**Kick-off: folding quadcopter frame for crop spraying**

Spraying contractors want a frame on which to build and maintain their own four-rotor machines. They run the machines daily in season and pay for every repair. We supply frame, tank and wiring; they add rotor units, battery, controller, pump and radars. Plan for 2,000 a year.

**Ratings**
- Tank 22 L, payload 22 kg, take-off mass up to 43 kg.
- Wired frame with tank: 6 kg.
- Landings at 2 g, fully loaded.
- Electronics space to IP65. Expect spray chemicals, sun and daily washing.

**Must fit**
- Rotor units: they clamp on a 40 mm round seat, are 46 to 52 mm across there, and stand 1,400 mm apart on the diagonal. Each peaks at 260 N, draws 25.5 A in hover and takes an XT90 (2+2) plug.
- Battery: 14 cells, 51.8 V, up to 235 x 172 x 116 mm and 6.5 kg, with a 150 A anti-spark plug. Pump and avionics draw another 3 A.
- Pump hose: 8 mm, on a G1/4 thread.
- Rear and downward radars: four M4 screws each, on 50 x 40 mm.

**Transport**
- Without rotor units but with its battery in place, the folded frame goes on a van shelf 700 x 700 mm with 650 mm of height.
- One person folds and opens it without tools.

**Repair**
- Arms and legs are what crashes break. Each must come off with ordinary hand tools, without scrapping its neighbours.
- The tank is refilled with battery and body in place.

**Money and means**
- Aim for 600 US dollars ex works.
- The maker moulds plastics and rubber, and cuts and machines metal. It can't lay up or cut carbon fibre, and bought-in carbon pieces would have to fit the same price.

---

**What four rotors ask of the frame**

At 43 kg each rotor lifts 43 x 9.81 / 4 = 105 N in hover. The structure is sized for the 260 N peak, which acts 700 mm from the centre. A frame that doesn't fold is about 1,020 mm across its tube ends, so each arm needs a joint, and that joint lies in the path of the lift.

**Which way the arms fold**

Arms that fold downward make a small package, but lift and landing shocks then act straight round the hinge, and in a hard landing the lock alone keeps the arm up. I turn the hinge axis vertical, so lift doesn't drive the fold.

A 90 degree fold leaves the tips over 500 mm from the centre line. At 135 degrees the outer tubes lie along the sides of a square. Their axes are then 277 mm from the centre, and over the sleeves the frame measures 612 mm.

The pivots stand 320 mm out and 30 mm beside the tube's axis. A sprung finger on each hinge carries the neighbour's motor clamp when folded; a bare tube clears it by 2 mm.

**A lock that takes the lift off the pivot**

At the hinge the peak moment is 260 N x 0.38 m = 99 N m. On the pivot alone, with bushes 50 mm apart, that is 2 kN on each, and their play would show at the rotor. A lever latch opposite the pivot would close the joint but leave part of this load in the lugs.

So each hinge half carries a half shell, and together they enclose the tube. A sleeve screws over both, and its cone wedges them onto the tube. Bending then passes through shells and sleeve. The 3 mm pitch on a 51 mm thread gives a lead angle of about one degree, so steady load can't unscrew it. Against vibration it has only its friction and an O-ring's drag, and needs a catch unless tests show that it stays tight. Drawn back 48 mm, the sleeve frees the fold, and an O-ring in its nose keeps it where it is put.

The pivot is an M6 bolt in two flanged brass bushes. Disc springs load it to 1.9 kN, so the arm stays where it is left: 2 faces x 0.2 x 1.9 kN x 5 mm = 3.8 N m.

**Aluminium arms, and what they weigh**

The motor clamp fixes 40 mm outside. With a 1.5 mm wall the section modulus is 1,683 mm³. At the mouth of the root clamp, 580 mm from the rotor, the stress is 151 N m / 1,683 mm³ = 90 MPa, against 276 MPa yield for 6061-T6. At the inner tube's upper and lower rivet holes, up to 260 N x 431 mm / 1,683 mm³ = 67 MPa rises about threefold, so their fatigue has to be worked out.

Carbon outer tubes would save about 0.3 kg: four of 68.6 cm³ at 1.1 g/cm³ less. The maker can't make them, and the price aim speaks against buying them. I take sawn, anodised aluminium and the extra mass.

**A stiff core in a sealed shell**

A moulded body that held the arms itself would keep nylon under lasting load at every root. Instead, two 1.5 mm aluminium plates, 49 mm apart, carry the arms through four extruded clamps. Each clamp passes 157 N m / 50.5 mm = 3.1 kN to each plate. Four M5 screws at 6 N m give about 6 kN each, so friction holds 4 x 6 x 0.15 = 3.6 kN. That margin is thin, so the tightening torque matters. A torque wrench's usual scatter of a quarter leaves 2.7 kN, too little for the peak, so dowels must be added.

The glass-filled nylon shell then mainly keeps water out and spaces the leg sockets from the lower plate. It has a sponge gasket under the canopy, rubber collars round the arms, O-rings at the 16 leg bolts, and grommets and glands in the floor.

**Where 22 litres and the battery go**

A pack on top of the canopy would bring the height to 582 + 116 = 698 mm, over the shelf's 650. It goes into a bay in the top of the tank, under the body. The tallest pack ends 9.5 mm below the belly, and the widest lies 5 mm under the edges of the leg sockets. It goes in from the front, tilted over a low keeper.

The tank hangs between the legs on four M5 screws. Its filler sits 219 mm behind the centre, clear of the body, so only its cap comes off for refilling.

At 2,000 a year the price aim favours rotational moulding in HDPE over a dearer blow mould. It also takes blind threaded inserts in the wall for radars, battery plate and hangers. Shrinkage moves these inserts, so the holes over them are large: 6.8 mm for M5 in the hangers.

**Legs that can be changed**

Each side is a ladder of two 18 x 1.5 mm legs, two rungs and a skid. I estimate the full tank's centre 30 mm behind the middle, which moves the machine's by 22 kg x 30 mm / 43 kg = 15 mm. The legs are 128 mm apart, so a rear leg carries about a quarter more than its share, or 130 N. With no help from floor friction or the tank it bends by 130 N x 152 mm = 20 N m at its socket, or 67 MPa. The 2 g landing doubles that to about 133 MPa. The leg's holes at socket and rung run fore and aft, where this bending leaves the wall nearly unstressed. Each ladder plugs into two sockets, each with one cross bolt and one pinch screw.

Glued into its tee and riveted to its rung, a bent leg would take the tee with it and need a drill. So an M3 bolt holds it in the tee, whose seat is bored 0.1 mm wider than the tube, and a set screw in the upper rung's collar keeps that rung from sliding once the nylon creeps. The tee's bolt runs across the leg, but only 24 mm above the skid's axis, where the bending is 130 N x 24 mm x sin 20° = 1 N m.

**105 A from the pack to the arms**

Hover draws 4 x 25.5 + 3 = 105 A. The battery socket sits on a front leg, facing forward, and two 4 AWG leads run from it to a heavy-copper board in the body. From there 10 AWG pairs and a screened signal pair run inside each arm, with slack at the fold. Rubber bungs seal them at the root and beyond the hinge.

Power rises with thrust to the power 1.5, so four rotors at 260 N would ask for about 400 A. The 150 A plug can't carry that, and the operator's controller has to limit the total. That leaves the rotors 147 A, or (147 / 102)^(2/3) = 1.28 times hover thrust; I ask the buyer whether this is enough.

**Two thousand sets**

Hinges, sleeves, rungs, tees and sockets are intricate and needed by the thousand, so they are moulded in PA6-GF30 with draft and even walls. Where draft would leave a tube loose, four straight ribs in the hinge seats centre it for bonding. Pivot holes are reamed, the tees' leg seats are bored, and the sleeve's thread is cut on a lathe. Plates are laser-cut. Gaskets and bungs are die-cut, and seals are pressed. Caps and strainer are polypropylene, for the chemicals.

**Building it and taking it apart**

The lower plate, with clamps and board posts, goes into the shell, and the leg sockets bolt up through the floor. Then come the board, the seals and the inner arms. The upper plate follows, and the clamps are pinched through holes in it. Next are the outer arms, with leads threaded bare and then soldered to their plugs. Leg frames, tank, deck and canopy finish it.

To change a leg frame, the tank comes off first, then the leg frame's two cross bolts are taken out and its two pinch screws loosened. On the battery socket's side its holder is unclamped as well. A single leg then slides up out of its ladder, once its tee bolt and set screw are out and its two rung screws are loosened.

**Check against the brief**

- 22 L: estimated 23.2 L to the lip; to be tested by filling.
- Payload and 260 N peak: missed as drawn. The tubes are at 90 MPa, but the nylon under the sleeve's cone is estimated at 64 MPa, above the 60 MPa I allow for lasting load, though hover is only 40% of the peak. An arm that breaks drops the machine, so the half shells, and the sleeve round them, must be thickened until the peak too stays below 60 MPa; the wall has to be worked out, and adds mass. To be tested.
- Frame mass 6 kg: missed. I estimate 6.7 kg plus 0.55 kg of wiring. Under the 43 kg ceiling, that comes out of the operator's equipment. Carbon outer tubes would win back only 0.3 of the 1.25 kg too much, so I ask the buyer: are 43 - 22 - 6.5 - 7.25 = 7.25 kg, less what the thicker half shells and the tubes' clamps will add, enough for rotor units, controller, pump and radars?
- 2 g landing: leg tubes about 133 MPa, skids 125 MPa, both under the 276 MPa yield; the moulded fittings are to be tested.
- IP65: to be tested, once the locating screws' holes in the inner tubes, which lie outside the root bungs, are sealed.
- Spray chemicals, sun and washing: not shown. Solvents in sprays can crack the PC-ABS canopy, and ozone the NBR arm seals; both need proven grades or other materials.
- Rotor seat, spacing and plugs: met, 40 mm and 1,400 mm.
- Battery: the largest pack fits as drawn, but with only 2 mm to spare between its keepers, which the tank's shrinkage can use up; the front keeper must move forward by that spread, and the fit is to be tested. Hover current: 105 A, but the socket's 150 A is a short-time figure, so its heating is to be tested.
- G1/4 outlet: met, with a push-in fitting for the 8 mm hose. Radar patterns: 50 x 40 mm as drawn, but the inserts move with the tank's shrinkage; to be tested.
- Shelf: met, 612 x 612 x 582 mm on 700 x 700 x 650 mm.
- Folding without tools: only the sleeves are turned, and 3.8 N m / 0.38 m = 10 N at its tip swings an arm. Whether one person's hands tighten the sleeves enough for the peak has to be worked out.
- Repair: met for a whole leg frame and for a single leg. Missed for the arms, where a bent tube takes its bonded hinge half with it. Instead of glue and rivets, screwed clamps must hold the inner tubes in their hinge halves, and sunk screws the outer tubes, over which the sleeve slides; locating screws, as at the arms' roots, must keep the inner tubes from turning or pulling out once the nylon creeps; whether the arms then carry the 260 N peak and stay free of play is to be tested. Whether an arm comes off without unsoldering its lead is to be tested.
- Refilling in place: met; the filler's opening starts 177 mm behind the centre, and the body ends at 163 mm.
- Price: not costed, so the 600 dollars aren't shown; a costing must precede release. Aluminium tubes and plates, the rotationally moulded tank and moulded fittings serve it.

**What still has to change**

The model that follows still has the thinner half shells and the arms' glued tubes. It also lacks the dowels at the root clamps, the seals for the locating screws' holes and the front keeper's move. All these changes hold up its release; the mass waits for the buyer's answer.

design.py (build123d, millimetres) builds the pieces and their assembly, and ends with product, the parts list, where each made piece names the folder of its shop programs. Its other words: bodies: what moves as one, the first standing still; joins: how the copies of a body hold; joints: a tree, each at 0 in the pose drawn; after: joints that move first; holds_by: the pair that keeps a setting, or hand, or load; stops: copies that meet at the end of a range; order: each copy with the way it comes from, and how far; show: about six seconds of the product at work; set: formed after fitting; comes_out: pulls right out; slings: cloth or cord fast to two bodies; carries: the load of its use; yearly: how many are made in a year; spec: the ratings, loads, sizes and flows of such a product; tools: tool points with their payload; harnesses: wires and cables with their ends, holds and runs, cut to length. Part 1 of 3:

FILE: design.py
"""Folding four-arm crop-spraying airframe with a 22 litre tank, as sold: without motors, controller, pump and battery."""
import math
from functools import cache

from build123d import *


DRAFT, ROUND_DRAFT = 0.6, 1.5  # degrees, on flats and bores, and on short round bosses
FILM = 0.2  # play of a bonded tube, on the diameter
M3_CLEAR, M4_CLEAR, M5_CLEAR = 3.4, 4.5, 5.5
M4_FLOAT, M5_FLOAT = 5.5, 6.8  # holes over the tank's inserts, whose spacing strays with its shrinkage
WALL_ROUND, ROOT_ROUND = 1, 0.6  # inside corners of mouldings: between walls, and at the foot of a rib, lip or boss
EDGE_BREAK = 0.3  # chamfer on the cut edges that hands, straps and leads meet

# Arms. Stations are radii from the body's centre.
WHEELBASE = 1400
ARM_Z = 500
ARM_ANGLES = (45, 135, 225, 315)
TUBE_D, TUBE_BORE = 40, 37  # seat of the usual 40 mm motor clamp
ROOT_R, CLAMP_END = 70, 120
PIVOT_R, PIVOT_Y = 320, -30
FOLD = 135

# Body. Heights count from the plane of the arms, insets from the canopy's edge.
BODY_QUARTER = ((119, 0), (136, 81), (54, 163))
BODY_CORNER = 7
RIM, BELT, BELLY = 29, -10, -35
SHELL_WALL, SHELL_DRAFT = 2, 1.2
RIM_INSET, BELT_INSET, BELLY_INSET = 2.4, 5, 11
COLLAR_D, COLLAR_R, SEAL_SEAT = 50, 152, 45
SEAL_D, SEAL_LIP, SEAL_SQUEEZE, SEAL_STRETCH = 49, 3, 0.4, 1
BUNG_RS, BUNG_T = (74, 332), 5
BUNG_HOLES = {"plus": (-7, 2, 4.8), "minus": (7, 2, 4.8), "signal": (0, 11, 2.7)}  # y, z and diameter, a tenth under the wire's
GRILLE_RIBS, ARM_RIBS, RIB_PITCH, RIB_WIDTH = 6, 5, 8, 2.6
NOSE_CHEEK, ARM_CHEEK = (26, 49, 38), (22, 33, 32)  # from the middle of their face: inner edge, outer edge at the belt and at the belly
LEAD_HOLE, LEAD_BORE, LEAD_AT = 16, 12, [(96, -11), (96, 11)]  # a grommet for each battery wire
GLAND_D, GLAND_AT = 20, [(-21, 126), (21, 126)]  # M20 x 1.5, for the buyer's pump and radar cables
PLATE_T, PLATE_GAP = 1.5, 49
PLATE_OUT = PLATE_GAP / 2 + PLATE_T
CLINCH_HOLE, CLINCH_SHANK, CLINCH_BODY = 5.4, 0.9, (7.9, 2)  # self-clinching nut M4
BOLT_RING, BOLT_RING_SEAT = (3.5, 1.5), (7.6, 1.2)  # O-ring round each flange bolt, and its recess in the belly
WELL, WELL_CORNER = 120, 22
CLAMP_BORE, CLAMP_WALL, CLAMP_W, CLAMP_RAIL, CLAMP_LEAD = 40.1, 2, 41, 10, 0.6
CLAMP_RS, CLAMP_BOLTS, CLAMP_CLEAR, PIN_R, PIN_HOLE = (77, 113), 31, 5.3, 82, 5.2
CLAMP_EARS, CLAMP_PINCH, CLAMP_EAR_END, KEY_HOLE = (-14, 14), 26, 31, 6.5  # the ears reach past the ring's thin wall to its solid corners
POST = 10  # length of all standoffs
DECK_POST, DECK_T = (25, 78), 1.5
BOARD_W, BOARD_CORNER, BOARD_T, BOARD_POST_R = 96, 20, 2, 41
BOARD_Z = -PLATE_GAP / 2 + POST
MOTOR_PAD_R, MOTOR_PAD_PITCH, BATTERY_PAD_X, BATTERY_PAD_PITCH = 38, 14, 22, 18
MOTOR_PAD_HOLE, BATTERY_PAD_HOLE, SIGNAL_PAD_R = 3.5, 7, 47  # for the strands of AWG10 and AWG4
BATTERY_VOLTS, MOTOR_AMPS, SOCKET_AMPS = 51.8, 25.5, (2, 1)  # 14 cells, in loaded hover; pump and avionics

# Canopy
CANOPY_WALL, CANOPY_DRAFT, CANOPY_LIP, CANOPY_LEDGE = 2, 4, 1.4, 3.8
CANOPY_EDGE, APRON, APRON_Y = 27, 2, (135, 162)
GASKET_INSET, GASKET_W, GASKET_H, GASKET_SQUEEZE = RIM_INSET, 3.2, 2, 0.6
CANOPY_SCREWS = ((47, 142), (122, 72))
WELL_D, WELL_FLOOR = 7.4, 2
# y, height of the crown, x and height of the two ridges, height of the shoulders
CANOPY_ROWS = ((-176, 30, 101, 33, 28), (-132, 52, 97, 51, 35), (-88, 69, 92, 65, 40), (-44, 79, 85, 73, 42), (0, 82, 77, 78, 40),
               (44, 79, 70, 78, 39), (88, 69, 64, 68, 37), (132, 53, 58, 52, 35), (176, 31, 53, 31, 27))

# Fold joint. x runs along the arm from the pivot.
SOCKET_X, SOCKET_D, TUBE_STOP, BUTT = -62, 46, -10, -6.5
SOCKET_RIVET_XS, SOCKET_BOSS, SOCKET_BUTTON = (-51, -22), 23.5, 12
RIVET_D, RIVET_HOLE, RIVET_HEAD = 3.2, 3.3, (6.2, 1.2)  # ISO 15983
CABLE_WAY = 35
SEAT_RIB = 3  # width of the ribs that centre a tube in its drafted seat
RING_D, RING_X = 51, (-13, 10)
ROOT_BLEND = 5  # the collar runs out into the half shell over this length, under the sleeve
CLIP_X, CLIP_FACE, CLIP_TOP, CLIP_SCREW_Z = (-4, 9), 27, 22.5, 17
LUG_IN, LUG_OUT, LUG_BACK, LUG_R, LUG_POCKET, LUG_RAMP = 22.35, 28.5, -20, 9, 1, 16
NEST_D, NEST_PLAY, WEDGE_GAP = 44, 0.2, 0.5  # the moving half between the lugs, and the gap between the two half shells
CRADLE_X, HOOP_X = (4, 9), 60  # where the fixed half shell closes in on the tube, and where the moving one runs right round it
THREAD_D, THREAD_ROOT, THREAD_PITCH, THREAD_TIP, THREAD_X, THREAD_PLAY = 51, 48.6, 3, 0.8, (19, 34), 0.2
CONE_X, CONE_SLOPE, SHELL_END, SWING_END = 50, 0.1, 58, 68
OUTER_TUBE_X, SUNK_RIVET_XS, SUNK_RIVET_R = 2, (20, 38), 22.8
PIVOT_D, BUSH_D, BUSH_PRESS, BUSH_FLANGE, BUSH_LENGTH = 6.1, 9, 0.08, (13, 1), 5.65
SPRING_D, SPRING_BORE, SPRING_T, SPRING_NEST, SPRING_H = 12.5, 6.2, 0.7, 3, 4.35  # DIN 2093 A12.5; the stack is 4.8 high when free
KNUCKLE, KNUCKLE_X = LUG_IN - BUSH_FLANGE[1], 11
FINS, FIN_T, HEEL, HEEL_T, HAUNCH = 5, 3.6, 11, 4.4, 7.5
SLEEVE_X, SLEEVE_D, SLEEVE_NOSE_D, SLEEVE_FLUTES = (14.5, 78), 55, 50, 40
TAKE_UP = 4  # left to the sleeve for drawing the wedge tight, 0.8 on the diameter
SLEEVE_CORD, SLEEVE_GROOVE, SLEEVE_GROOVE_D = 2, (73.5, 76.5), 43.3  # an O-ring in its nose drags on the tube, locked or drawn back
SLEEVE_RELIEF = (36, 41)  # run-out for the thread tool
SLEEVE_TRAVEL = 48
CLIP_T, CLIP_REACH, CLIP_REST, CLIP_RAMP = 4.5, 78, -22, (9, 4.5)  # the finger springs under motor clamps of 46 to 52 across
PLUG_W, PLUG_H, PLUG_PITCH, PLUG_R = 21, 10, 11, 650  # XT90 (2+2) motor plug, stowed in the outer tube

# Landing gear. Stations run up the leg from the skid's axis.
TRACK, LEG_SPAN, LEAN = 542, 128, 20
LEG_D, LEG_WALL, LEG_SEAT, FITTING_D = 18, 1.5, 18.1, 23.5
SKID_LENGTH, FOOT_D, FOOT_LENGTH, FOOT_END, FOOT_GROOVES, FOOT_STRETCH = 450, 28, 52, 5, (-8, -18), 1.4
LEG_START, LEG_LENGTH = 12, 460
RUNG_S, TANK_RUNG_S, HOLDER_S = 128, 299, 421
SOCKET_S = (ARM_Z + BELLY - FOOT_D / 2) / math.cos(math.radians(LEAN))
LEG_STOP = LEG_START + LEG_LENGTH - SOCKET_S
LEG_TOP_X = TRACK / 2 - SOCKET_S * math.sin(math.radians(LEAN))
RUNG_H, RUNG_T, RUNG_COLLAR, SLIT, PINCH_Y = 18, 7, 24, 2, 47
BOLT_FLAT, TEE_BOLTS = 12.5, ((0, 0), (0, 24))  # the tee's cross bolts: seats from the tube's axis, and places, through skid and leg
RUNG_PAD = 13.2  # seat of the upper rung's set screws, from the leg's axis
BRACKET_REACH, BRACKET_T, BRACKET_BOLT_Z = 36, 4, 4.5
BRACKET_BAY, BRACKET_RIB = 14, 3  # the hanger's washer floats between two gussets, clear of their fillets
NUT_TRAP_W, NUT_TRAP_DEPTH = 5.6, 2.5  # holds the pinch screw's ISO 10511 M3 nut at the back of that bay
TEE_W, TEE_H, TEE_ROUND = 38, 36, 1.5
LEG_SOCKET_LENGTH, LEG_BOLT_Z, LEG_PINCH = 36, -15, (-16, -29)
FLANGE_W, FLANGE_T, FLANGE_HOLES = 52, 4.5, [(x, y) for x in (-1, -13) for y in (-20, 20)]
HOLDER_X, HOLDER_W, HOLDER_H, HOLDER_Y, HOLDER_PINCH, HOLDER_LUG, HOLDER_INSERT = 20, 21, 40, (-23, 8), 16, 11, 4
INLET_W, INLET_H, INLET_LENGTH, INLET_PITCH = 15, 31, 31, 15  # 150 A anti-spark socket, as large as an AS150U

# Tank. Heights count from its widest line.
TANK_Z, TANK_WALL, TANK_ROUND = 248, 3, 7
TANK_NOSE, TANK_CHEEK, TANK_HIP, TANK_TAIL = (124, -194, 0), (163, -151, 0), (163, 143, 0), (46, 290, 52)
TANK_EAVE, TANK_BILGE, TANK_HEEL = (162, -150, 40), (162, 0, -35), (0, 240, -102)
TANK_TOP, BAY_FLOOR, BROW, LEDGE, SUMP = 112, 90, 86, 36, -120
BAY_W, BAY_BACK = 200, 122
STRAP_X, STRAP_WAY, CHIN = 74, (24, 4), (100, 5)  # channels under the battery's strap slots and under the nose: wide, deep
TANK_KEEL = ((-55, SUMP), (-178, -77))
KEEL_XS, BILGE_RUN_OUT = (90, 70, 105), -140  # half widths of the bottom: amidships, at the sump's front and at the nose; y where the bilge turns in
NOTCH_X, NOTCH_Y = 132, 79
HANGER = (144, 48)
BRACKET_Y = (HANGER[1] - BRACKET_BAY / 2 - BRACKET_RIB, LEG_SPAN / 2 + 9)
PAD_LEAN, PAD_H, PAD_WIDTHS = 15.5, 5, (112, 68)
PAD_HOLES = ((33, 13), (39, 36), (33, 59))  # across and up the pad
RADAR_HOLE = (25, 20)  # seats of the rear and the downward radar
FILLER_Y, TURRET_D, TURRET_TOP = 219, 128, 128
FILLER_D, FILLER_H, FILLER_HOLE, FILLER_CAP_DEPTH = 98, 22, 84, 20
OUTLET_Y, OUTLET_D, OUTLET_H, OUTLET_HOLE, OUTLET_CAP_DEPTH = 65, 46, 16, 32, 16
NECK_PITCH, NECK_THREAD, NECK_TIP, NECK_FLANK, NECK_LEAD, NECK_START, NECK_PLAY = 6, 3, 1.8, 15, 5.5, 45, 0.75
CAP_WALL, CAP_SKIRT, CAP_GASKET, CAP_SQUEEZE, OUTLET_CORD = 3, 5.8, 3, 1, 2.5
CAP_RELIEF, CAP_RELIEF_DEPTH = (1.4, 5.4), NECK_THREAD + 0.1  # run-out for the thread tool; the thread ends bluntly on its 45 degree flank
VENT_D, HOSE_THREAD, HOSE_PITCH, SPOUT = 12, 13.16, 1.337, 11  # M12 x 1.5 and G1/4
STRAINER_FLANGE, STRAINER_H, STRAINER_WALL, STRAINER_SLOTS = 37, 36, 1.6, 16
TETHER_T, TETHER_W, TETHER_BEND, TETHER_REACH, TETHER_SQUEEZE = 1.5, 14, 8, 62, 0.3
TETHER_RISE = FILLER_H + CAP_GASKET - CAP_SQUEEZE + CAP_WALL + 3
TETHER_RING, TETHER_EYE = (FILLER_D + 2, FILLER_D + 16), (VENT_D + 1, VENT_D + 12)
TRAY_W, TRAY_Y, TRAY_T, TRAY_TONGUE, KEEPER_YS = 190, (-124, 120), 1.5, (64, 16), (-134, 114)
TRAY_SLOT = 9  # length of the two slots under the front keeper
LOOP_X, LOOP_SCREWS, LOOP_W, LOOP_T, LOOP_GAP = 115, 42, 11, 2.5, [(-14, 0), (-13, 3), (13, 3), (14, 0)]
CLIP_INSERT = 5
TANK_INSERTS, ANCHOR_Z = {4: (5.5, 6.8, 8), 5: (9, 16, 9)}, (-5.5, -3.5)  # blind, moulded in; thread: body, flange, length; depth of the flange
WASHERS = {3: (3.2, 7, 0.5), 4: (4.3, 9, 0.8), 5: (5.3, 10, 1)}  # thread: bore, across, thick

X_SIDE = Plane((0, 0, 0), (0, 1, 0), (1, 0, 0))  # sketches in y and z
Y_SIDE = Plane.XZ  # sketches in x and z; it looks toward -y
PAD_PLANE = Plane((0, TANK_NOSE[1], 0), (1, 0, 0), (0, -math.cos(math.radians(PAD_LEAN)), math.sin(math.radians(PAD_LEAN))))
TAIL_PLANE = Plane(TANK_HEEL, (-1, 0, 0), (0, TANK_TAIL[2] - TANK_HEEL[2], TANK_HEEL[1] - TANK_TAIL[1]))
LEVEL = Plane.XY.rotated((0, LEAN, 0))  # the horizontal, as a leg's fittings see it
FLOOR_UP = (Align.CENTER, Align.CENTER, Align.MIN)
TOP_DOWN = (Align.CENTER, Align.CENTER, Align.MAX)


def lean(depth, angle=DRAFT):
    return depth * math.tan(math.radians(angle))


def fourfold(*points):
    return [(sx * x, sy * y) for x, y in points for sx, sy in ((1, 1), (-1, 1), (-1, -1), (1, -1))]


def turned(x, y, angle):
    c, s = math.cos(math.radians(angle)), math.sin(math.radians(angle))
    return x * c - y * s, x * s + y * c


CLAMP_SCREWS = [(r, s * CLAMP_BOLTS / 2) for r in CLAMP_RS for s in (-1, 1)]
CLAMP_PINCHES = [(r, CLAMP_PINCH) for r in CLAMP_RS]
CLAMP_HOLES, PINCH_HOLES, PIN_HOLES = ([turned(*p, a) for a in ARM_ANGLES for p in places] for places in (CLAMP_SCREWS, CLAMP_PINCHES, [(PIN_R, 0)]))
LEG_HOLES = fourfold(*[(LEG_TOP_X + x, LEG_SPAN / 2 + y) for x, y in FLANGE_HOLES])
BOARD_HOLES = [turned(BOARD_POST_R, 0, a) for a in range(0, 360, 90)]
MOTOR_PADS = [turned(MOTOR_PAD_R, s * MOTOR_PAD_PITCH / 2, a) for a in ARM_ANGLES for s in (-1, 1)]  # plus, then minus
BATTERY_PADS = [(BATTERY_PAD_X, s * BATTERY_PAD_PITCH / 2) for s in (-1, 1)]
CANOPY_HOLES, DECK_HOLES = fourfold(*CANOPY_SCREWS), fourfold(DECK_POST)
PAD_SEATS = [PAD_PLANE.location * Pos(s * x, y) for x, y in PAD_HOLES for s in (-1, 1)]
REAR_SEATS = [TAIL_PLANE.location * Pos(x, y + 85) for x, y in fourfold(RADAR_HOLE)]
SUMP_SEATS = [Pos(x, y - 5, SUMP) * Rot(180, 0, 0) for x, y in fourfold(RADAR_HOLE)]
LOOP_SEATS = [Pos(x, y, TANK_TOP) for x, y in fourfold((LOOP_X, LOOP_SCREWS / 2))]
HANGER_SEATS = [Pos(x, y, LEDGE) for x, y in fourfold(HANGER)]
TRAY_SEATS = [Pos(s * LOOP_SCREWS / 2, y, BAY_FLOOR) for y in KEEPER_YS for s in (-1, 1)]
INSERT_SEATS = {4: PAD_SEATS + REAR_SEATS + SUMP_SEATS + LOOP_SEATS + TRAY_SEATS, 5: HANGER_SEATS}
FILLER_SEAT = Pos(0, FILLER_Y, TURRET_TOP + FILLER_H + CAP_GASKET - CAP_SQUEEZE)
OUTLET_SEAT = Pos(0, OUTLET_Y, SUMP - OUTLET_H - CAP_GASKET + CAP_SQUEEZE) * Rot(180, 0, 0)
SOCKET_SEATS = [Rot(a, 0, 0) * Pos(x, 0, SOCKET_BOSS) for a in range(0, 360, 90) for x in SOCKET_RIVET_XS]
CLIP_SEATS = [Pos(sum(CLIP_X) / 2, CLIP_FACE, s * CLIP_SCREW_Z) * Rot(-90, 0, 0) for s in (-1, 1)]
RUNG_SEATS = [Pos(0, s * (LEG_SPAN / 2 + RUNG_PAD), BRACKET_BOLT_Z) * Rot(-90 * s, 0, 0) for s in (-1, 1)]
SUNK_SEATS = [Pos(x, -SUNK_RIVET_R, 0) * Rot(90, 0, 0) for x in SUNK_RIVET_XS]


def polygon(points, plane=Plane.XY, radius=0):
    with BuildSketch(plane) as sketch:
        Polygon(*points, align=None)
        if radius:
            fillet(sketch.vertices(), radius)
    return sketch.sketch


def rectangle(x0, x1, y0, y1, plane=Plane.XY, radius=0):
    return polygon([(x0, y0), (x1, y0), (x1, y1), (x0, y1)], plane, radius)


def circles(d, places=((0, 0),), plane=Plane.XY):
    with BuildSketch(plane) as sketch:
        with Locations(*places):
            Circle(d / 2)
    return sketch.sketch


def oval(length, width, plane=Plane.XY, rotation=0):
    with BuildSketch(plane) as sketch:
        SlotOverall(length, width, rotation=rotation)
    return sketch.sketch


def helical_ridge(root_d, crest_d, pitch, tip, play, turns, flank=30):
    """A right-handed thread that starts on the x axis and climbs along z; play makes it the nut's groove."""
    root, crest, half = root_d / 2 - 0.2, crest_d / 2 + play, (tip + play) / 2
    foot = half + lean(crest - root, flank)
    with BuildPart() as ridge:
        with BuildLine():
            Helix(pitch, pitch * turns, root)
        sweep(polygon([(root, -foot), (crest, -half), (crest, half), (root, foot)], Y_SIDE), is_frenet=True)
    return ridge.part


def body_corners(inset):
    """The waisted octagon that canopy, shell and plates share, and the radius of its corners."""
    right = [(x, -y) for x, y in BODY_QUARTER[:0:-1]] + list(BODY_QUARTER)
    corners = [Vector(p) for p in right] + [-Vector(p) for p in right]
    inward = [Vector(0, 0, 1).cross(b - a).normalized() for a, b in zip(corners, corners[1:] + corners[:1])]
    moved = [p + (m + n) * (inset / (1 + m.dot(n))) for p, m, n in zip(corners, inward[-1:] + inward, inward)]
    return [(p.X, p.Y) for p in moved], max(BODY_CORNER - inset, 3)


def body_plan(inset, z):
    corners, radius = body_corners(inset)
    return polygon(corners, Plane.XY.offset(z), radius)


# ---------------------------------------------------------------- body


def shell_cheeks(wall):
    """Where the wall runs straight on down to the belly: on both sides of the grilles and of the ribs under the arms."""
    with BuildPart() as cheeks:
        for (inner, upper, lower), angle in ((NOSE_CHEEK, 90), (ARM_CHEEK, ARM_ANGLES[0]), (ARM_CHEEK, ARM_ANGLES[1])):
            edges = [(inner + wall, inner + lean(BELT - BELLY, SHELL_DRAFT) + wall), (upper - 1.1 * wall, lower - 1.1 * wall)]
            near, far = ([(low + (high - low) * (z - BELLY) / (BELT - BELLY), z) for z in (BELLY, BELT + 4)] for high, low in edges)
            for s in (-1, 1):
                extrude(polygon([(s * y, z) for y, z in near + far[::-1]], X_SIDE.rotated((0, 0, angle))), 200, both=True)
    return cheeks.part


@cache
def shell_form(wall, radius=0):
    """The body shell filled solid, less wall all round: upright above the belt, tucked in below it between the cheeks."""
    rim, belt, belly = (body_plan(RIM_INSET + lean(RIM - z, SHELL_DRAFT) + wall, z) for z in (RIM, BELT + wall, BELLY + wall))
    with BuildPart() as form:
        loft([rim, belly], ruled=True)
        add(shell_cheeks(wall), mode=Mode.INTERSECT)
        loft([body_plan(BELT_INSET + 0.8 * wall, BELT + wall), body_plan(BELLY_INSET + 0.8 * wall, BELLY + wall)], ruled=True)
        if radius:  # inside: along the floor, and up the corners of the cheeks
            uprights = form.edges().filter_by(lambda edge: edge.bounding_box().size.Z > BELT - BELLY + 1)
            fillet(form.faces().sort_by(Axis.Z)[0].edges() + uprights, radius)
        if not wall:  # outside: at the roots of the cheeks
            fillet(form.edges(Select.NEW).filter_by_position(Axis.Z, BELLY + 1, BELT - 1), ROOT_ROUND)
        with BuildPart() as upper:
            loft([rim, belt], ruled=True)
            if radius:
                fillet(upper.faces().sort_by(Axis.Z)[0].edges(), radius)
    return form.part


def shell_holes():
    belly = Plane.XY.offset(BELLY)
    with BuildPart() as holes:
        extrude(circles(M4_CLEAR, LEG_HOLES, belly), -PLATE_OUT - BELLY)
        extrude(circles(BOLT_RING_SEAT[0], LEG_HOLES, belly), BOLT_RING_SEAT[1])
        extrude(circles(LEAD_HOLE, LEAD_AT, belly), SHELL_WALL)
        extrude(circles(GLAND_D + 0.4, GLAND_AT, belly), SHELL_WALL)
    return holes.part


def make_body_shell():
    nose = BODY_QUARTER[2][1] - RIM_INSET - 1
    with BuildPart() as shell:
        add(shell_form(0))
        # grilles at both ends, and ribs under the arm collars
        with BuildSketch(Plane.XY.offset(BELT).reverse()):
            with GridLocations(RIB_PITCH, 2 * nose - 10, GRILLE_RIBS, 2):
                Rectangle(RIB_WIDTH + 1, 10)
            with PolarLocations(COLLAR_R - 7.2, 4, ARM_ANGLES[0]):
                with GridLocations(1, RIB_PITCH, 1, ARM_RIBS):
                    Rectangle(10, RIB_WIDTH)
        extrude(amount=BELT - BELLY, taper=DRAFT)
        fillet(shell.edges(Select.NEW).filter_by_position(Axis.Z, BELLY + 1, BELT - 1), ROOT_ROUND)
        with Locations(*[Rot(0, 0, a) * Pos(COLLAR_R, 0, 0) * Rot(0, 90, 0) for a in ARM_ANGLES]):
            Cone(COLLAR_D / 2 + lean(12, ROUND_DRAFT), COLLAR_D / 2, 12, align=TOP_DOWN)
            Cone(SEAL_SEAT / 2 - lean(13, ROUND_DRAFT), SEAL_SEAT / 2, 13, align=TOP_DOWN, mode=Mode.SUBTRACT)
        add(shell_form(SHELL_WALL, WALL_ROUND), mode=Mode.SUBTRACT)
        # the lower plate stands on these bosses
        extrude(circles(10.4, LEG_HOLES, Plane.XY.offset(BELLY + SHELL_WALL)), -PLATE_OUT - BELLY - SHELL_WALL, taper=ROUND_DRAFT)
        floor = shell.faces().filter_by(Plane.XY).filter_by_position(Axis.Z, BELLY + SHELL_WALL - 0.1, BELLY + SHELL_WALL + 0.1)[0]
        fillet(floor.inner_wires().edges(), ROOT_ROUND)
        add(shell_holes(), mode=Mode.SUBTRACT)
    return shell.part


@cache
def canopy_roof(wall):
    """All that lies under the canopy's top, less wall: a crown between two ridges that spread toward the nose."""
    with BuildPart() as roof:
        for y, crown, ridge_x, ridge, shoulder in CANOPY_ROWS:
            drop = ridge - shoulder
            half = [(0.33 * ridge_x, 0.8 * crown + 0.2 * ridge - 0.03 * drop - wall), (0.66 * ridge_x, 0.4 * crown + 0.6 * ridge - 0.05 * drop - wall),
                    (ridge_x, ridge - wall), (ridge_x + 20, ridge - 0.42 * drop - 1.2 * wall), (ridge_x + 40, ridge - 0.88 * drop - 1.1 * wall),
                    (ridge_x + 65, shoulder - wall), (ridge_x + 92, shoulder - wall)]
            top = [(-x, z) for x, z in half[::-1]] + [(0, crown - wall)] + half
            with BuildSketch(Y_SIDE.offset(-y)):
                with BuildLine():
                    add(Edge.make_spline([Vector(p) for p in top], parameters=list(range(len(top)))))
                    Polyline(top[-1], (top[-1][0], -20), (top[0][0], -20), top[0])
                make_face()
        loft()
    return roof.part


def canopy_hem():
    """All that lies below the canopy's lower edge, which drops to an apron at each end."""
    half = [(APRON_Y[0], CANOPY_EDGE), (APRON_Y[1], APRON), (250, APRON), (250, -60)]
    with BuildPart() as hem:
        extrude(polygon(half + [(-y, z) for y, z in half[::-1]], X_SIDE), 250, both=True)
    return hem.part


def canopy_skirt(inset, top):
    return [body_plan(inset + lean(z - CANOPY_EDGE, CANOPY_DRAFT), z) for z in (APRON - 2 - inset, top)]


@cache
def canopy_form():
    seat = Plane.XY.offset(PLATE_OUT + POST + WELL_FLOOR)
    with BuildPart() as form:
        loft(canopy_skirt(0, 100), ruled=True)
        add(canopy_roof(0), mode=Mode.INTERSECT)
        fillet(form.faces().sort_by(Axis.Z)[-1].edges(), 2.5)
        extrude(circles(WELL_D, CANOPY_HOLES, seat), 20, taper=-1, mode=Mode.SUBTRACT)
        extrude(circles(M3_CLEAR, CANOPY_HOLES, seat), -WELL_FLOOR, mode=Mode.SUBTRACT)
    return form.part


@cache
def canopy_room():
    with BuildPart() as room:
        loft([body_plan(CANOPY_LEDGE, RIM), body_plan(CANOPY_LEDGE + lean(100 - RIM, 1), 100)], ruled=True)
        add(canopy_roof(CANOPY_WALL), mode=Mode.INTERSECT)
        extrude(circles(WELL_D + 3, CANOPY_HOLES, Plane.XY.offset(PLATE_OUT + POST)), 25, taper=-1, mode=Mode.SUBTRACT)
        fillet(room.faces().sort_by(Axis.Z)[-1].edges(), WALL_ROUND)
        with BuildPart() as rebate:
            loft(canopy_skirt(CANOPY_LIP, RIM + GASKET_H - GASKET_SQUEEZE), ruled=True)
            fillet(rebate.faces().sort_by(Axis.Z)[-1].edges(), ROOT_ROUND)
    return room.part


def make_canopy():
    with BuildPart() as canopy:
        add(canopy_form())
        add(canopy_room(), mode=Mode.SUBTRACT)
        add(canopy_hem(), mode=Mode.SUBTRACT)
    return canopy.part


def make_canopy_gasket():  # self-adhesive nitrile sponge
    with BuildPart() as gasket:
        extrude(body_plan(GASKET_INSET, 0), GASKET_H)
        extrude(body_plan(GASKET_INSET + GASKET_W, 0), GASKET_H, mode=Mode.SUBTRACT)
    return gasket.part


def plate_windows():
    """Lightening windows at nose and tail."""
    return [polygon([(-30, s * 88), (30, s * 88), (44, s * 118), (30, s * 138), (-30, s * 138), (-44, s * 118)], radius=6) for s in (-1, 1)]


def make_lower_plate():
    x, y = LEAD_AT[1]
    lead_notch = rectangle(x - LEAD_HOLE, x + 2 * LEAD_HOLE, -y - LEAD_HOLE, y + LEAD_HOLE, radius=10)
    with BuildPart() as plate:
        extrude(body_plan(BELLY_INSET + 1, 0), PLATE_T)
        for cut in (*plate_windows(), circles(2 * BOARD_POST_R - 16), lead_notch, circles(CLAMP_CLEAR, CLAMP_HOLES),
                    circles(CLINCH_HOLE, LEG_HOLES), circles(M3_CLEAR, BOARD_HOLES)):
            extrude(cut, PLATE_T, mode=Mode.SUBTRACT)
    return plate.part


def make_upper_plate():
    with BuildPart() as plate:
        extrude(body_plan(RIM_INSET + SHELL_WALL + 1.3, 0), PLATE_T)
        with BuildSketch() as well:
            Rectangle(WELL, WELL)
            chamfer(well.vertices(), WELL_CORNER)
            fillet(well.vertices(), 10)
        extrude(amount=PLATE_T, mode=Mode.SUBTRACT)
        for cut in (*plate_windows(), circles(CLAMP_CLEAR, CLAMP_HOLES + PIN_HOLES), circles(KEY_HOLE, PINCH_HOLES), circles(M3_CLEAR, CANOPY_HOLES + DECK_HOLES)):
            extrude(cut, PLATE_T, mode=Mode.SUBTRACT)
    return plate.part


def make_equipment_deck():  # carries the buyer's flight controller and receiver
    x, y = DECK_POST[0] + 7, DECK_POST[1] + 7
    with BuildPart() as deck:
        extrude(polygon([(x, -y), (46, -40), (46, 40), (x, y), (-x, y), (-46, 40), (-46, -40), (-x, -y)], radius=6), DECK_T)
        with BuildSketch():
            with GridLocations(72, 40, 2, 2):
                SlotOverall(26, 6, rotation=90)
            with GridLocations(1, 120, 1, 2):
                SlotOverall(40, 14)
        extrude(amount=DECK_T, mode=Mode.SUBTRACT)
        extrude(circles(M3_CLEAR, DECK_HOLES), DECK_T, mode=Mode.SUBTRACT)
    return deck.part


def root_clamp_section():
    """A ring round the tube, with a flat for the upper plate, two rails for the lower one, and two ears."""
    half, top = CLAMP_W / 2, PLATE_GAP / 2
    with BuildSketch() as section:
        Circle(CLAMP_BORE / 2 + CLAMP_WALL)
        add(rectangle(-half, half, 0, top, radius=0.8))
        for s in (-1, 1):
            add(rectangle(s * (half - CLAMP_RAIL), s * half, -top, 0, radius=0.8))
        add(rectangle(0, CLAMP_EAR_END, *CLAMP_EARS, radius=0.8))
        Circle(CLAMP_BORE / 2, mode=Mode.SUBTRACT)
    return section.sketch


def make_root_clamp():
    """x runs along the arm from the body's centre. It is the shear web between the two plates"""
    bore, mouth = CLAMP_BORE / 2, CLAMP_BORE / 2 + CLAMP_LEAD
    with BuildPart() as clamp:
        extrude(X_SIDE.offset(ROOT_R) * root_clamp_section(), CLAMP_END - ROOT_R, dir=(1, 0, 0))
        revolve(polygon([(CLAMP_END - CLAMP_LEAD, 0), (CLAMP_END - CLAMP_LEAD, bore), (CLAMP_END, mouth), (CLAMP_END, 0)]), Axis.X, mode=Mode.SUBTRACT)
        extrude(rectangle(ROOT_R, CLAMP_END, 0, CLAMP_EAR_END), SLIT / 2, both=True, mode=Mode.SUBTRACT)
        extrude(circles(5, CLAMP_SCREWS + CLAMP_PINCHES), PLATE_GAP / 2, both=True, mode=Mode.SUBTRACT)
        extrude(circles(5, [(PIN_R, 0)]), PLATE_GAP / 2, mode=Mode.SUBTRACT)
        extrude(circles(M5_CLEAR, CLAMP_PINCHES), CLAMP_EARS[1], mode=Mode.SUBTRACT)
    return clamp.part


def make_root_seal():
    """z = 0 lies on the body's collar."""
    bore, seat, rim = (TUBE_D - SEAL_STRETCH) / 2, (SEAL_SEAT + SEAL_SQUEEZE) / 2, SEAL_D / 2
    with BuildPart() as seal:
        revolve(polygon([(bore, -3), (seat - 0.6, -3), (seat, -2), (seat, 0), (rim, 0), (rim, SEAL_LIP - 1), (rim - 1, SEAL_LIP),
                         (bore + 0.6, SEAL_LIP), (bore, SEAL_LIP - 1)], Y_SIDE), Axis.Z)
    return seal.part


def make_lead_bung():
    """It is squeezed into the arm tube's mouth, up to a screw or rivet, and each wire has a round hole of its own"""
    with BuildPart() as bung:
        extrude(circles(TUBE_BORE + SEAL_STRETCH), BUNG_T)
        for y, z, d in BUNG_HOLES.values():
            extrude(circles(d, [(y, z)]), BUNG_T, mode=Mode.SUBTRACT)
    return bung.part


def make_power_board():
    with BuildPart() as board:
        with BuildSketch() as outline:
            Rectangle(BOARD_W, BOARD_W)
            chamfer(outline.vertices(), BOARD_CORNER)
        extrude(amount=BOARD_T)
        for d, places in ((3.2, BOARD_HOLES), (MOTOR_PAD_HOLE, MOTOR_PADS), (BATTERY_PAD_HOLE, BATTERY_PADS)):
            extrude(circles(d, places), BOARD_T, mode=Mode.SUBTRACT)
    return board.part


# ---------------------------------------------------------------- arms


def cone_r(x):
    """The wedge on both hinge halves that the sleeve draws together."""
    return THREAD_ROOT / 2 - CONE_SLOPE * (x - CONE_X)


def thread_turn(x, play, turns):
    """A turn of the lock thread, or part of one, whose middle passes the +y side at x."""
    ridge = helical_ridge(THREAD_ROOT, THREAD_D, THREAD_PITCH, THREAD_TIP, play, turns)
    return X_SIDE.offset(x - THREAD_PITCH * turns / 2).location * Rot(0, 0, -180 * turns) * ridge


def make_inner_tube():
    with BuildPart() as tube:
        revolve(rectangle(ROOT_R - PIVOT_R, TUBE_STOP, TUBE_BORE / 2, TUBE_D / 2), Axis.X)
        extrude(circles(PIN_HOLE, [(PIN_R - PIVOT_R, 0)]), TUBE_D, mode=Mode.SUBTRACT)
        with Locations(*SOCKET_SEATS):
            Hole(RIVET_HOLE / 2, 8)
    return tube.part


def make_outer_tube():
    with BuildPart() as tube:
        revolve(rectangle(OUTER_TUBE_X, WHEELBASE / 2 - PIVOT_R, TUBE_BORE / 2, TUBE_D / 2), Axis.X)
        chamfer(tube.edges().filter_by(GeomType.CIRCLE), EDGE_BREAK)
        with Locations(*SUNK_SEATS):
            Hole(RIVET_HOLE / 2, 8)
    return tube.part


def hinge_lug():
    """The upper lug, which slopes down to the clip's post."""
    x0, x1 = CLIP_X
    narrow, top = lean(LUG_RAMP), Plane.XY.offset(LUG_OUT)
    outline = [(x1, 0), (x1 - narrow, LUG_RAMP), (x0 + narrow, LUG_RAMP), (x0, 0), (LUG_BACK, -13), (LUG_BACK, PIVOT_Y - LUG_R), (x1, PIVOT_Y - LUG_R)]
    with BuildPart() as lug:
        with BuildSketch(Plane.XY.offset(NEST_D / 2)) as sketch:
            Polygon(*outline, align=None)
            fillet(sketch.vertices().group_by(Axis.Y)[0], 6)
        extrude(amount=LUG_OUT - NEST_D / 2, taper=ROUND_DRAFT)
        split(bisect_by=Plane((0, LUG_RAMP, NEST_D / 2), z_dir=(0, -0.45, -1)))
        extrude(circles(SPRING_D + 0.5, [(0, PIVOT_Y)], top), LUG_IN + BUSH_LENGTH - LUG_OUT, mode=Mode.SUBTRACT)
        extrude(circles(BUSH_D - 1, [(0, PIVOT_Y)], top), NEST_D / 2 - LUG_OUT, taper=ROUND_DRAFT, mode=Mode.SUBTRACT)
    return lug.part


def lug_pockets():
    """They leave a fan of ribs on each lug, and are shallow where it carries the pivot."""
    top = Plane.XY.offset(LUG_OUT)
    fan = ([(2, -22), (6.5, -23), (6.5, -13), (2, -13)], [(-4, -22.5), (0, -22), (0, -13), (-8, -13)],
           [(-8, -27), (-6, -24), (-11, -13.5), (-17.5, -16), (-17.5, -22)], [(-8, -35), (-8.5, -29), (-17.5, -24.5), (-17.5, -35)])
    with BuildPart() as pockets:
        for pocket in fan:
            extrude(polygon(pocket, top, 0.8), -LUG_POCKET, taper=ROUND_DRAFT)
        extrude(polygon([(-2.5, -11.5), (-2.5, -1), (-15.5, -11.5)], top, 0.8), -4.2, taper=ROUND_DRAFT)
        extrude(rectangle(CLIP_X[0] + 3, CLIP_X[1] - 3, -11, 5, top, 1), -2.8, taper=ROUND_DRAFT)  # cored like the fan
        extrude(rectangle(CLIP_X[0] + 3, CLIP_X[1] - 3, LUG_RAMP - 4, LUG_RAMP + 3, top, 1), CLIP_TOP - 1.7 - LUG_OUT, taper=ROUND_DRAFT)
        mirror(about=Plane.XY)
    return pockets.part


def hinge_fork():
    """The room between the lugs."""
    nest, reach = (NEST_D + NEST_PLAY) / 2, LUG_R - PIVOT_Y + 40
    with BuildPart() as fork:
        extrude(polygon([(0, nest), (-reach, nest + lean(reach)), (-reach, -nest - lean(reach)), (0, -nest)], X_SIDE.offset(LUG_BACK - 1)), SHELL_END - LUG_BACK)
    return fork.part


def seat_ribs(x0, x1):
    """Their crests have no draft: they centre the tube, back its rivets and set the glue line."""
    with BuildPart() as ribs:
        with BuildSketch(X_SIDE.offset(x0)):
            with PolarLocations((TUBE_D + FILM) / 2 + 1, 4):
                Rectangle(2, SEAT_RIB)
        extrude(amount=x1 - x0)
    return ribs.part


def hinge_socket_bore():
    """The inner tube's seat, and the way for the motor lead."""
    seat = (TUBE_D + FILM) / 2
    with BuildPart() as bore:
        revolve(polygon([(SOCKET_X, 0), (SOCKET_X, seat + 1.1), (SOCKET_X + 0.8, seat + lean(TUBE_STOP - SOCKET_X) - 0.05), (TUBE_STOP, seat - 0.05),
                         (TUBE_STOP, CABLE_WAY / 2 + 0.2), (BUTT - 1.5, CABLE_WAY / 2), (BUTT, CABLE_WAY / 2), (BUTT, 0)]), Axis.X)
        add(seat_ribs(SOCKET_X + 2, TUBE_STOP), mode=Mode.SUBTRACT)
    return bore.part


@cache
def fixed_hinge_moulding():
    nest, cradle, socket, ring = (NEST_D + NEST_PLAY) / 2, (TUBE_D + NEST_PLAY) / 2, SOCKET_D / 2, RING_D / 2
    x0, x1 = CLIP_X
    with BuildPart() as hinge:
        add(hinge_lug())
        mirror(about=Plane.XY)
        add(hinge_fork(), mode=Mode.SUBTRACT)
        with BuildPart():
            revolve(polygon([(SOCKET_X, 0), (SOCKET_X, socket + 0.6), (SOCKET_X + 2.5, socket + 0.6), (SOCKET_X + 3.5, socket), (RING_X[0] - 2, socket), (RING_X[0], ring),
                             (RING_X[1], ring), (RING_X[1] + ROOT_BLEND, THREAD_ROOT / 2), (CONE_X, THREAD_ROOT / 2), (SHELL_END, cone_r(SHELL_END)),
                             (SHELL_END + 0.9, cradle - 0.3), (SHELL_END + 0.9, 0)]), Axis.X)
            # post for the parking clip, cored beside its two inserts
            extrude(rectangle(x0, x1, -CLIP_TOP, CLIP_TOP, Y_SIDE), -CLIP_FACE, taper=DRAFT)
            for s in (-1, 1):
                extrude(rectangle(x0 + 3, x1 - 3, s * 6, s * 13, Y_SIDE.offset(-CLIP_FACE)), 3.8, taper=2, mode=Mode.SUBTRACT)
            # rivet bosses and the two buttons
            with Locations(*SOCKET_SEATS):
                Cone(4.2, 3.3, 2, align=TOP_DOWN)
            with Locations(*[Rot(a, 0, 0) * Pos(sum(SOCKET_RIVET_XS) / 2, 0, socket + 1.4) for a in (0, 180)]):
                Cone(SOCKET_BUTTON / 2 + 0.4, SOCKET_BUTTON / 2, 3, align=TOP_DOWN)
            # beyond the butt face it is a half shell, open toward the pivot, into which the outer tube swings
            with BuildPart(mode=Mode.SUBTRACT):
                add(hinge_fork())
                revolve(polygon([(TUBE_STOP, 0), (TUBE_STOP, -nest), (CRADLE_X[0], -nest), (CRADLE_X[1], -cradle), (HOOP_X, -cradle), (HOOP_X, 0)]), Axis.X)
                extrude(polygon([(RING_X[1] + ROOT_BLEND + 2, 0), (RING_X[1] + 2, -1.5), (RING_X[1], -4), (x1, -15), (x1, -ring - 1), (SHELL_END + 1, -ring - 1), (SHELL_END + 1, 0)]), ring + 1, both=True)
                split(bisect_by=Plane((BUTT, nest - 1, 0), z_dir=(1, -lean(1), 0)))
        # ribbed web between the lugs; the end of its outer wall stops the fold
        for back, front in ((BUTT - 4.5, BUTT - 0.7), (LUG_BACK + 1.5, LUG_BACK + 4.5)):
            extrude(rectangle(back, front, -LUG_IN - 0.5, LUG_IN + 0.5, Y_SIDE.offset(4)), -PIVOT_Y - 4, taper=DRAFT)
        # haunches carry that wall on under the lugs, past the pivot
        for s in (-1, 1):
            haunch = [(PIVOT_Y + 1, s * (LUG_IN + 1)), (PIVOT_Y + 1, s * (LUG_IN - HAUNCH - 1)), (PIVOT_Y - HAUNCH - 1, s * (LUG_IN + 1))]
            extrude(polygon(haunch, X_SIDE.offset(BUTT - 2.6)), 1.5, both=True)
        with BuildSketch(Y_SIDE.offset(12)):
            with Locations((LUG_BACK + 7, 0)):
                with GridLocations(1, 11, 1, 3):
                    Rectangle(8, 2)
        extrude(amount=-PIVOT_Y - 13, taper=DRAFT)
        add(hinge_socket_bore(), mode=Mode.SUBTRACT)
        add(lug_pockets(), mode=Mode.SUBTRACT)
        with Locations(*CLIP_SEATS):
            Hole(4 / 2, CLIP_INSERT + 3)
        with Locations(*SOCKET_SEATS):
            Hole(RIVET_HOLE / 2, 5)
        with BuildPart():
            add([thread_turn(x, 0, 0.6) for x in range(*THREAD_X, THREAD_PITCH)])
            split(bisect_by=Y_SIDE.offset(-1), keep=Keep.BOTTOM)
    return hinge.part


def make_fixed_hinge():
    with BuildPart() as hinge:
        add(fixed_hinge_moulding())
        with Locations((0, PIVOT_Y)):
            Hole(BUSH_D / 2)
    return hinge.part


def fin_gaps(fin):
    """From and to, in z, of the gaps between the knuckle's fins."""
    pitch = (2 * KNUCKLE - fin) / (FINS - 1)
    return [(fin - KNUCKLE + k * pitch, (k + 1) * pitch - KNUCKLE) for k in range(FINS - 1)]


def knuckle_pockets():
    """Cored from the butt face, between the pivot's barrel and the socket."""
    with BuildPart() as pockets:
        for low, high in fin_gaps(FIN_T):
            extrude(rectangle(PIVOT_Y - BUTT - 1, 0, low, high, X_SIDE.offset(BUTT)), KNUCKLE_X - BUTT - 4, taper=1)
        revolve(polygon([(BUTT, 0), (BUTT, NEST_D / 2 - 0.5), (KNUCKLE_X, NEST_D / 2 + 0.6), (KNUCKLE_X, 0)]), Axis.X, mode=Mode.SUBTRACT)
    return pockets.part


def outer_tube_seat():
    seat = (TUBE_D + FILM) / 2 - 0.05
    with BuildPart() as bore:
        revolve(polygon([(OUTER_TUBE_X, 0), (OUTER_TUBE_X, seat), (SWING_END, seat + lean(SWING_END - OUTER_TUBE_X)), (SWING_END, 0)]), Axis.X)
        add(seat_ribs(OUTER_TUBE_X, SWING_END - 1.5), mode=Mode.SUBTRACT)
    return bore.part


@cache
def swing_hinge_moulding():
    seat, nest, hoop = (TUBE_D + FILM) / 2, NEST_D / 2, cone_r(SHELL_END + TAKE_UP) - 0.3
    front, barrel = KNUCKLE_X - 0.7, -BUTT - 0.8
    heel = turned(HEEL, 0, FOLD + 180)
    with BuildPart() as hinge:
        # a half shell on the side toward the pivot, which ends in a hoop round the tube
        revolve(polygon([(BUTT, 0), (BUTT, nest - 0.8), (0, nest), (KNUCKLE_X + ROOT_BLEND + 0.5, nest), (KNUCKLE_X + ROOT_BLEND + 2, THREAD_ROOT / 2), (CONE_X, THREAD_ROOT / 2),
                         (SHELL_END, cone_r(SHELL_END)), (HOOP_X + 2, hoop - 0.1), (HOOP_X + 2, 0)]), Axis.X)
        split(bisect_by=Y_SIDE.offset(WEDGE_GAP))
        revolve(polygon([(HOOP_X, 0), (HOOP_X, seat), (HOOP_X + 0.6, hoop), (SWING_END, hoop - 0.1), (SWING_END, 0)]), Axis.X)
        # finned knuckle, with the heel that stops the fold
        with BuildPart():
            with BuildSketch():
                Polygon((BUTT, -4), (BUTT, PIVOT_Y), (0, PIVOT_Y), (heel[0], PIVOT_Y + heel[1]), (front - 0.4, PIVOT_Y - 5), (front, -4), align=None)
                with Locations((0, PIVOT_Y)):
                    Circle(-BUTT)
            extrude(amount=KNUCKLE, both=True)
            with BuildPart(mode=Mode.SUBTRACT):
                for low, high in fin_gaps(HEEL_T):
                    extrude(rectangle(-HEEL, HEEL, low, high, Y_SIDE.offset(HEEL - PIVOT_Y)), -HEEL - 3.5, taper=1)
                for s in (-1, 1):  # the end fins have no heel, and pass the haunches
                    with BuildSketch(Plane((0, PIVOT_Y, s * (KNUCKLE - HEEL_T / 2)))):
                        Polygon((-HEEL, 0), (-HEEL, -HEEL), (HEEL + 1, -HEEL), (HEEL + 1, 3), (-BUTT, 0), align=None)
                        Circle(-BUTT, mode=Mode.SUBTRACT)
                    extrude(amount=HEEL_T / 2 + 1, both=True)
                with BuildSketch(Plane((0, PIVOT_Y, 0))):
                    Circle(barrel)
                    Polygon((-HEEL, -1), (0, -1), (barrel, 0), (barrel + lean(5, 2), 5), (-HEEL, 5), align=None)
                extrude(amount=KNUCKLE, both=True, mode=Mode.SUBTRACT)
            add(knuckle_pockets(), mode=Mode.SUBTRACT)
            extrude(circles(PIVOT_D - 1.5, [(0, PIVOT_Y)]), KNUCKLE, both=True, taper=-1, mode=Mode.SUBTRACT)
        revolve(polygon([(BUTT, 0), (BUTT, TUBE_BORE / 2 + 0.8), (BUTT + 1, TUBE_BORE / 2 + 0.2), (OUTER_TUBE_X, TUBE_BORE / 2), (OUTER_TUBE_X, 0)]), Axis.X, mode=Mode.SUBTRACT)
        add(outer_tube_seat(), mode=Mode.SUBTRACT)
        # the rivets' heads lie below the sleeve
        with Locations(*SUNK_SEATS):
            Cylinder(RIVET_HEAD[0] / 2 + 0.6, 3, align=FLOOR_UP, mode=Mode.SUBTRACT)
    return hinge.part


def make_swing_hinge():
    with BuildPart() as hinge:
        add(swing_hinge_moulding())
        with Locations((0, PIVOT_Y)):
            Hole(PIVOT_D / 2)
        with Locations(*SUNK_SEATS):
            Hole(RIVET_HOLE / 2, 6)
    return hinge.part


def make_pivot_bush():
    """z = 0 lies on the lug's inner face; the flange is the knuckle's friction face, and the seat is knurled so that it can't turn."""
    bore, seat, (flange, thick) = PIVOT_D / 2, (BUSH_D + BUSH_PRESS) / 2, BUSH_FLANGE
    with BuildPart() as bush:
        revolve(polygon([(bore, -thick), (flange / 2, -thick), (flange / 2, 0), (seat, 0), (seat, BUSH_LENGTH - 0.6), (seat - 0.3, BUSH_LENGTH), (bore, BUSH_LENGTH)], Y_SIDE), Axis.Z)
    return bush.part


def wedge_point(x):
    return x, cone_r(x) + 0.03


def sleeve_barrel():
    """Its bore has draft, and stock for the lathe."""
    (x0, x1), grip, nose = SLEEVE_X, SLEEVE_D / 2, SLEEVE_NOSE_D / 2
    guide, shoulder, throat = TUBE_D / 2 + 0.2, SWING_END + TAKE_UP, wedge_point(SHELL_END + TAKE_UP)
    with BuildPart() as barrel:
        revolve(polygon([(x0, THREAD_ROOT / 2), (x0, grip + 0.3), (x1 - 23, grip - 0.3), (x1 - 12, nose), (x1 - 4, nose - 0.3), (x1 - 3.5, nose - 0.7), (x1 - 1, nose - 0.8),
                         (x1, nose - 1.8), (x1, guide + 0.5), (x1 - 0.5, guide + 0.06), (shoulder, guide), (shoulder, throat[1] - 0.12),
                         throat, wedge_point(CONE_X + 5)]), Axis.X)
    return barrel.part


def sleeve_flutes():
    with BuildPart() as flutes:
        with BuildSketch(X_SIDE.offset(SLEEVE_X[0])):
            with PolarLocations(SLEEVE_D / 2 - 0.2, SLEEVE_FLUTES):
                Rectangle(2.2, 2.6)
        extrude(amount=SLEEVE_X[1] - SLEEVE_X[0] - 25, taper=DRAFT)
    return flutes.part


def make_lock_sleeve():
    bore, relief = THREAD_ROOT / 2 + THREAD_PLAY, THREAD_D / 2 + THREAD_PLAY + 0.1
    (start, end), (wedge_x, wedge_r) = SLEEVE_RELIEF, wedge_point(CONE_X + 5)
    with BuildPart() as sleeve:
        add(sleeve_barrel())
        revolve(polygon([(SLEEVE_X[0], 0), (SLEEVE_X[0], relief), (SLEEVE_X[0] + ROOT_BLEND, bore), (start, bore), (start, relief), (end, relief), (end, bore),
                         (wedge_x - (bore - wedge_r) / CONE_SLOPE, bore), (wedge_x, wedge_r), (wedge_x, 0)]), Axis.X, mode=Mode.SUBTRACT)
        revolve(rectangle(*SLEEVE_GROOVE, 0, SLEEVE_GROOVE_D / 2), Axis.X, mode=Mode.SUBTRACT)
        for x in range(THREAD_X[0] - THREAD_PITCH, start + THREAD_PITCH, THREAD_PITCH):
            add(thread_turn(x, THREAD_PLAY, 1), mode=Mode.SUBTRACT, clean=False)
        add(sleeve_flutes(), clean=False)
    return sleeve.part


def clip_section(x, inset):
    back, rest, tip, e = CLIP_FACE + CLIP_T - inset, CLIP_REST, CLIP_REACH - inset, inset
    crest, low = CLIP_REACH - CLIP_RAMP[0], CLIP_REST - CLIP_RAMP[1]
    with BuildSketch(X_SIDE.offset(x)) as section:
        with BuildLine():
            Polyline((CLIP_FACE + 11, low - 4 + e), (CLIP_FACE + 3, rest - 5 + e), (CLIP_FACE, rest - 1 + e), (CLIP_FACE, CLIP_TOP - e),
                     (back, CLIP_TOP - e), (back, rest - e), (back + 6, low + 0.5 - e))
            ThreePointArc((back + 6, low + 0.5 - e), (50, low - e), (crest - 4, rest - e))
            Polyline((crest - 4, rest - e), (crest, rest - e), (tip, low - e), (tip, low - 2 + e), (crest - 2, rest - 3.5 + e))
            ThreePointArc((crest - 2, rest - 3.5 + e), (51, low - 4.2 + e), (CLIP_FACE + 11, low - 4 + e))
        make_face()
    return section.sketch

def make_parking_clip():
    """A post with a springy finger: the motor clamp of the folded neighbour rides up its ramp and rests on it."""
    middle = sum(CLIP_X) / 2
    with BuildPart() as clip:
        for x in CLIP_X:
            loft([clip_section(middle, 0), clip_section(x, lean(abs(x - middle), 1))], ruled=True)
        with Locations(*CLIP_SEATS):
            Hole(M3_CLEAR / 2, CLIP_T + 1)
        extrude(circles(6, [(middle, 0)], Y_SIDE.offset(-CLIP_FACE)), -0.5, mode=Mode.SUBTRACT)  # clears the hinge's gate scar
    return clip.part


# ---------------------------------------------------------------- landing gear: z runs up the leg, x outward


def make_leg_tube():
    with BuildPart() as tube:
        revolve(rectangle(LEG_D / 2 - LEG_WALL, LEG_D / 2, LEG_START, LEG_START + LEG_LENGTH, Y_SIDE), Axis.Z)
        extrude(circles(M3_CLEAR, TEE_BOLTS[1:], X_SIDE), LEG_D, both=True, mode=Mode.SUBTRACT)  # near the skid, where the leg hardly bends
        # the upper holes lie fore and aft, where the splayed leg's bending leaves its wall unstressed
        extrude(circles(M3_CLEAR, [(0, SOCKET_S + LEG_BOLT_Z)], Y_SIDE), LEG_D, both=True, mode=Mode.SUBTRACT)
        extrude(circles(M3_CLEAR, [(0, TANK_RUNG_S + BRACKET_BOLT_Z)], Y_SIDE), -LEG_D, mode=Mode.SUBTRACT)
    return tube.part


def make_skid_tube():
    with BuildPart() as tube:
        revolve(rectangle(LEG_D / 2 - LEG_WALL, LEG_D / 2, -SKID_LENGTH / 2, SKID_LENGTH / 2), Axis.Y)
        extrude(circles(M3_CLEAR, [(s * LEG_SPAN / 2, 0) for s in (-1, 1)], X_SIDE), LEG_D, both=True, mode=Mode.SUBTRACT)
    return tube.part


def skid_tee_moulding():
    seat, outer, half = LEG_SEAT / 2, FITTING_D / 2, TEE_W / 2
    with BuildPart() as tee:
        revolve(polygon([(0, -half), (outer - 0.8, -half), (outer, 1 - half), (outer, half - 1), (outer - 0.8, half), (0, half)]), Axis.Y)
        revolve(polygon([(0, 0), (outer - 0.3, 0), (outer - 0.3, TEE_H - 4), (outer + 0.4, TEE_H - 3), (outer + 0.4, TEE_H), (0, TEE_H)], X_SIDE), Axis.Z)
        fillet(tee.edges(Select.NEW), TEE_ROUND)
        extrude(polygon([(2 - half, seat), (half - 2, seat), (half - 2, outer + 1), (seat + 1, TEE_H - 6), (-seat - 1, TEE_H - 6), (2 - half, outer + 1)], X_SIDE), 1.2, both=True)
        fillet(tee.edges(Select.NEW), ROOT_ROUND)
        extrude(circles(8, TEE_BOLTS, X_SIDE), BOLT_FLAT, both=True, taper=ROUND_DRAFT)
        mouth = seat + lean(half)
        revolve(polygon([(0, -half), (mouth + 0.4, -half), (mouth, 0.6 - half), (seat, 0), (mouth, half - 0.6), (mouth + 0.4, half), (0, half)]), Axis.Y, mode=Mode.SUBTRACT)
        mouth = seat - 0.2  # leaves stock for boring
        revolve(polygon([(0, LEG_START), (mouth - lean(TEE_H - LEG_START), LEG_START), (mouth, TEE_H - 0.6), (mouth + 0.6, TEE_H), (0, TEE_H)], X_SIDE), Axis.Z, mode=Mode.SUBTRACT)
    return tee.part


def make_skid_tee():
    with BuildPart() as tee:
        add(skid_tee_moulding())
        extrude(circles(LEG_SEAT, plane=Plane.XY.offset(LEG_START)), TEE_H - LEG_START, mode=Mode.SUBTRACT)  # bored true
        extrude(circles(M3_CLEAR, TEE_BOLTS, X_SIDE), BOLT_FLAT, both=True, mode=Mode.SUBTRACT)
    return tee.part


def make_skid_foot():
    """z = 0 is the end of the skid."""
    bore, outer, mouth = (LEG_D - FOOT_STRETCH) / 2, FOOT_D / 2, FOOT_END - FOOT_LENGTH
    with BuildPart() as foot:
        revolve(polygon([(0, 0), (bore, 0), (bore, mouth + 2), (bore + 1.1, mouth), (outer - 3, mouth), (outer - 2.4, mouth + 1), (outer, -20), (outer, FOOT_END - 2.5),
                         (outer - 0.7, FOOT_END - 0.7), (outer - 2.5, FOOT_END), (0, FOOT_END)], Y_SIDE), Axis.Z)
        with Locations(*[(0, 0, z) for z in FOOT_GROOVES]):
            Torus(outer + 0.4, 1, mode=Mode.SUBTRACT)
    return foot.part


def collar_bore(y, length):
    """The leg's way through a collar that is parted at its middle."""
    seat, half = LEG_SEAT / 2, length / 2
    mouth = seat + lean(half)
    with BuildPart() as bore:
        revolve(polygon([(0, -half), (mouth + 0.4, -half), (mouth, 0.6 - half), (seat - 0.05, 0), (mouth, half - 0.6), (mouth + 0.4, half), (0, half)], X_SIDE), Axis.Z)
    return Pos(0, y, 0) * bore.part


def rung_bar():
    """Two collars and the bar between them, before bores and slits."""
    with BuildPart() as bar:
        extrude(circles(FITTING_D, [(0, s * LEG_SPAN / 2) for s in (-1, 1)]), RUNG_COLLAR / 2, both=True, taper=ROUND_DRAFT)
        extrude(rectangle(-RUNG_T / 2, RUNG_T / 2, -LEG_SPAN / 2, LEG_SPAN / 2), RUNG_H / 2, both=True, taper=DRAFT)
    return bar.part


def slit_section(height):
    half = SLIT / 2 + lean(height)
    return polygon([(SLIT / 2, 0), (half, height), (-half, height), (-SLIT / 2, 0), (-half, -height), (half, -height)], Y_SIDE)


def rung_cuts():
    """The bar is an H in the middle and slit toward each collar, which a screw pinches on the leg."""
    with BuildPart() as cuts:
        extrude(slit_section(RUNG_COLLAR / 2), LEG_SPAN / 2, both=True)
        Box(RUNG_T, 2 * PINCH_Y - 36, 2.4, mode=Mode.SUBTRACT)
        for s in (-1, 1):
            add(collar_bore(s * LEG_SPAN / 2, RUNG_COLLAR))
    return cuts.part


def lower_rung_moulding():
    with BuildPart() as rung:
        add(rung_bar())
        add(rung_cuts(), mode=Mode.SUBTRACT)
    return rung.part


def make_lower_rung():
    with BuildPart() as rung:
        add(lower_rung_moulding())
        extrude(circles(M3_CLEAR, [(-PINCH_Y, 0), (PINCH_Y, 0)], X_SIDE), RUNG_T, both=True, mode=Mode.SUBTRACT)
    return rung.part


def ledge_plane():
    """The tank's ledge as the upper rung sees it, with its origin on the line of the hanger screws."""
    x, z = turned(HANGER[0] - TRACK / 2, TANK_Z + LEDGE - FOOT_D / 2, -LEAN)
    return Plane((x, 0, z - TANK_RUNG_S), LEVEL.x_dir, LEVEL.z_dir)


def bracket_pockets():
    """The two bays between a bracket's gussets, above and below its floor; they are rounded all over."""
    inner, outer, back = HANGER[1] - BRACKET_BAY / 2, HANGER[1] + BRACKET_BAY / 2, -RUNG_T / 2
    with BuildPart() as pockets:
        for front, floor, way in ((-BRACKET_REACH - 2, 0, 1), (-20, -3, -1)):
            with BuildSketch(Plane.XY.offset(floor)):
                if way > 0:
                    add(rectangle(front, back - NUT_TRAP_DEPTH, inner, outer))
                else:
                    Polygon((front, inner), (back, inner), (back, outer - 3), (back - 4.5, outer), (front, outer), align=None)
                add(rectangle(front, back, outer + BRACKET_RIB, BRACKET_Y[1] - BRACKET_RIB))
            extrude(amount=way * RUNG_H, taper=-1)
            if way > 0:
                split(bisect_by=ledge_plane().offset(BRACKET_T))
        extrude(circles(FITTING_D, [(0, LEG_SPAN / 2)]), 2 * RUNG_H, both=True, taper=ROUND_DRAFT, mode=Mode.SUBTRACT)
        fillet(pockets.edges(), WALL_ROUND)
    return pockets.part
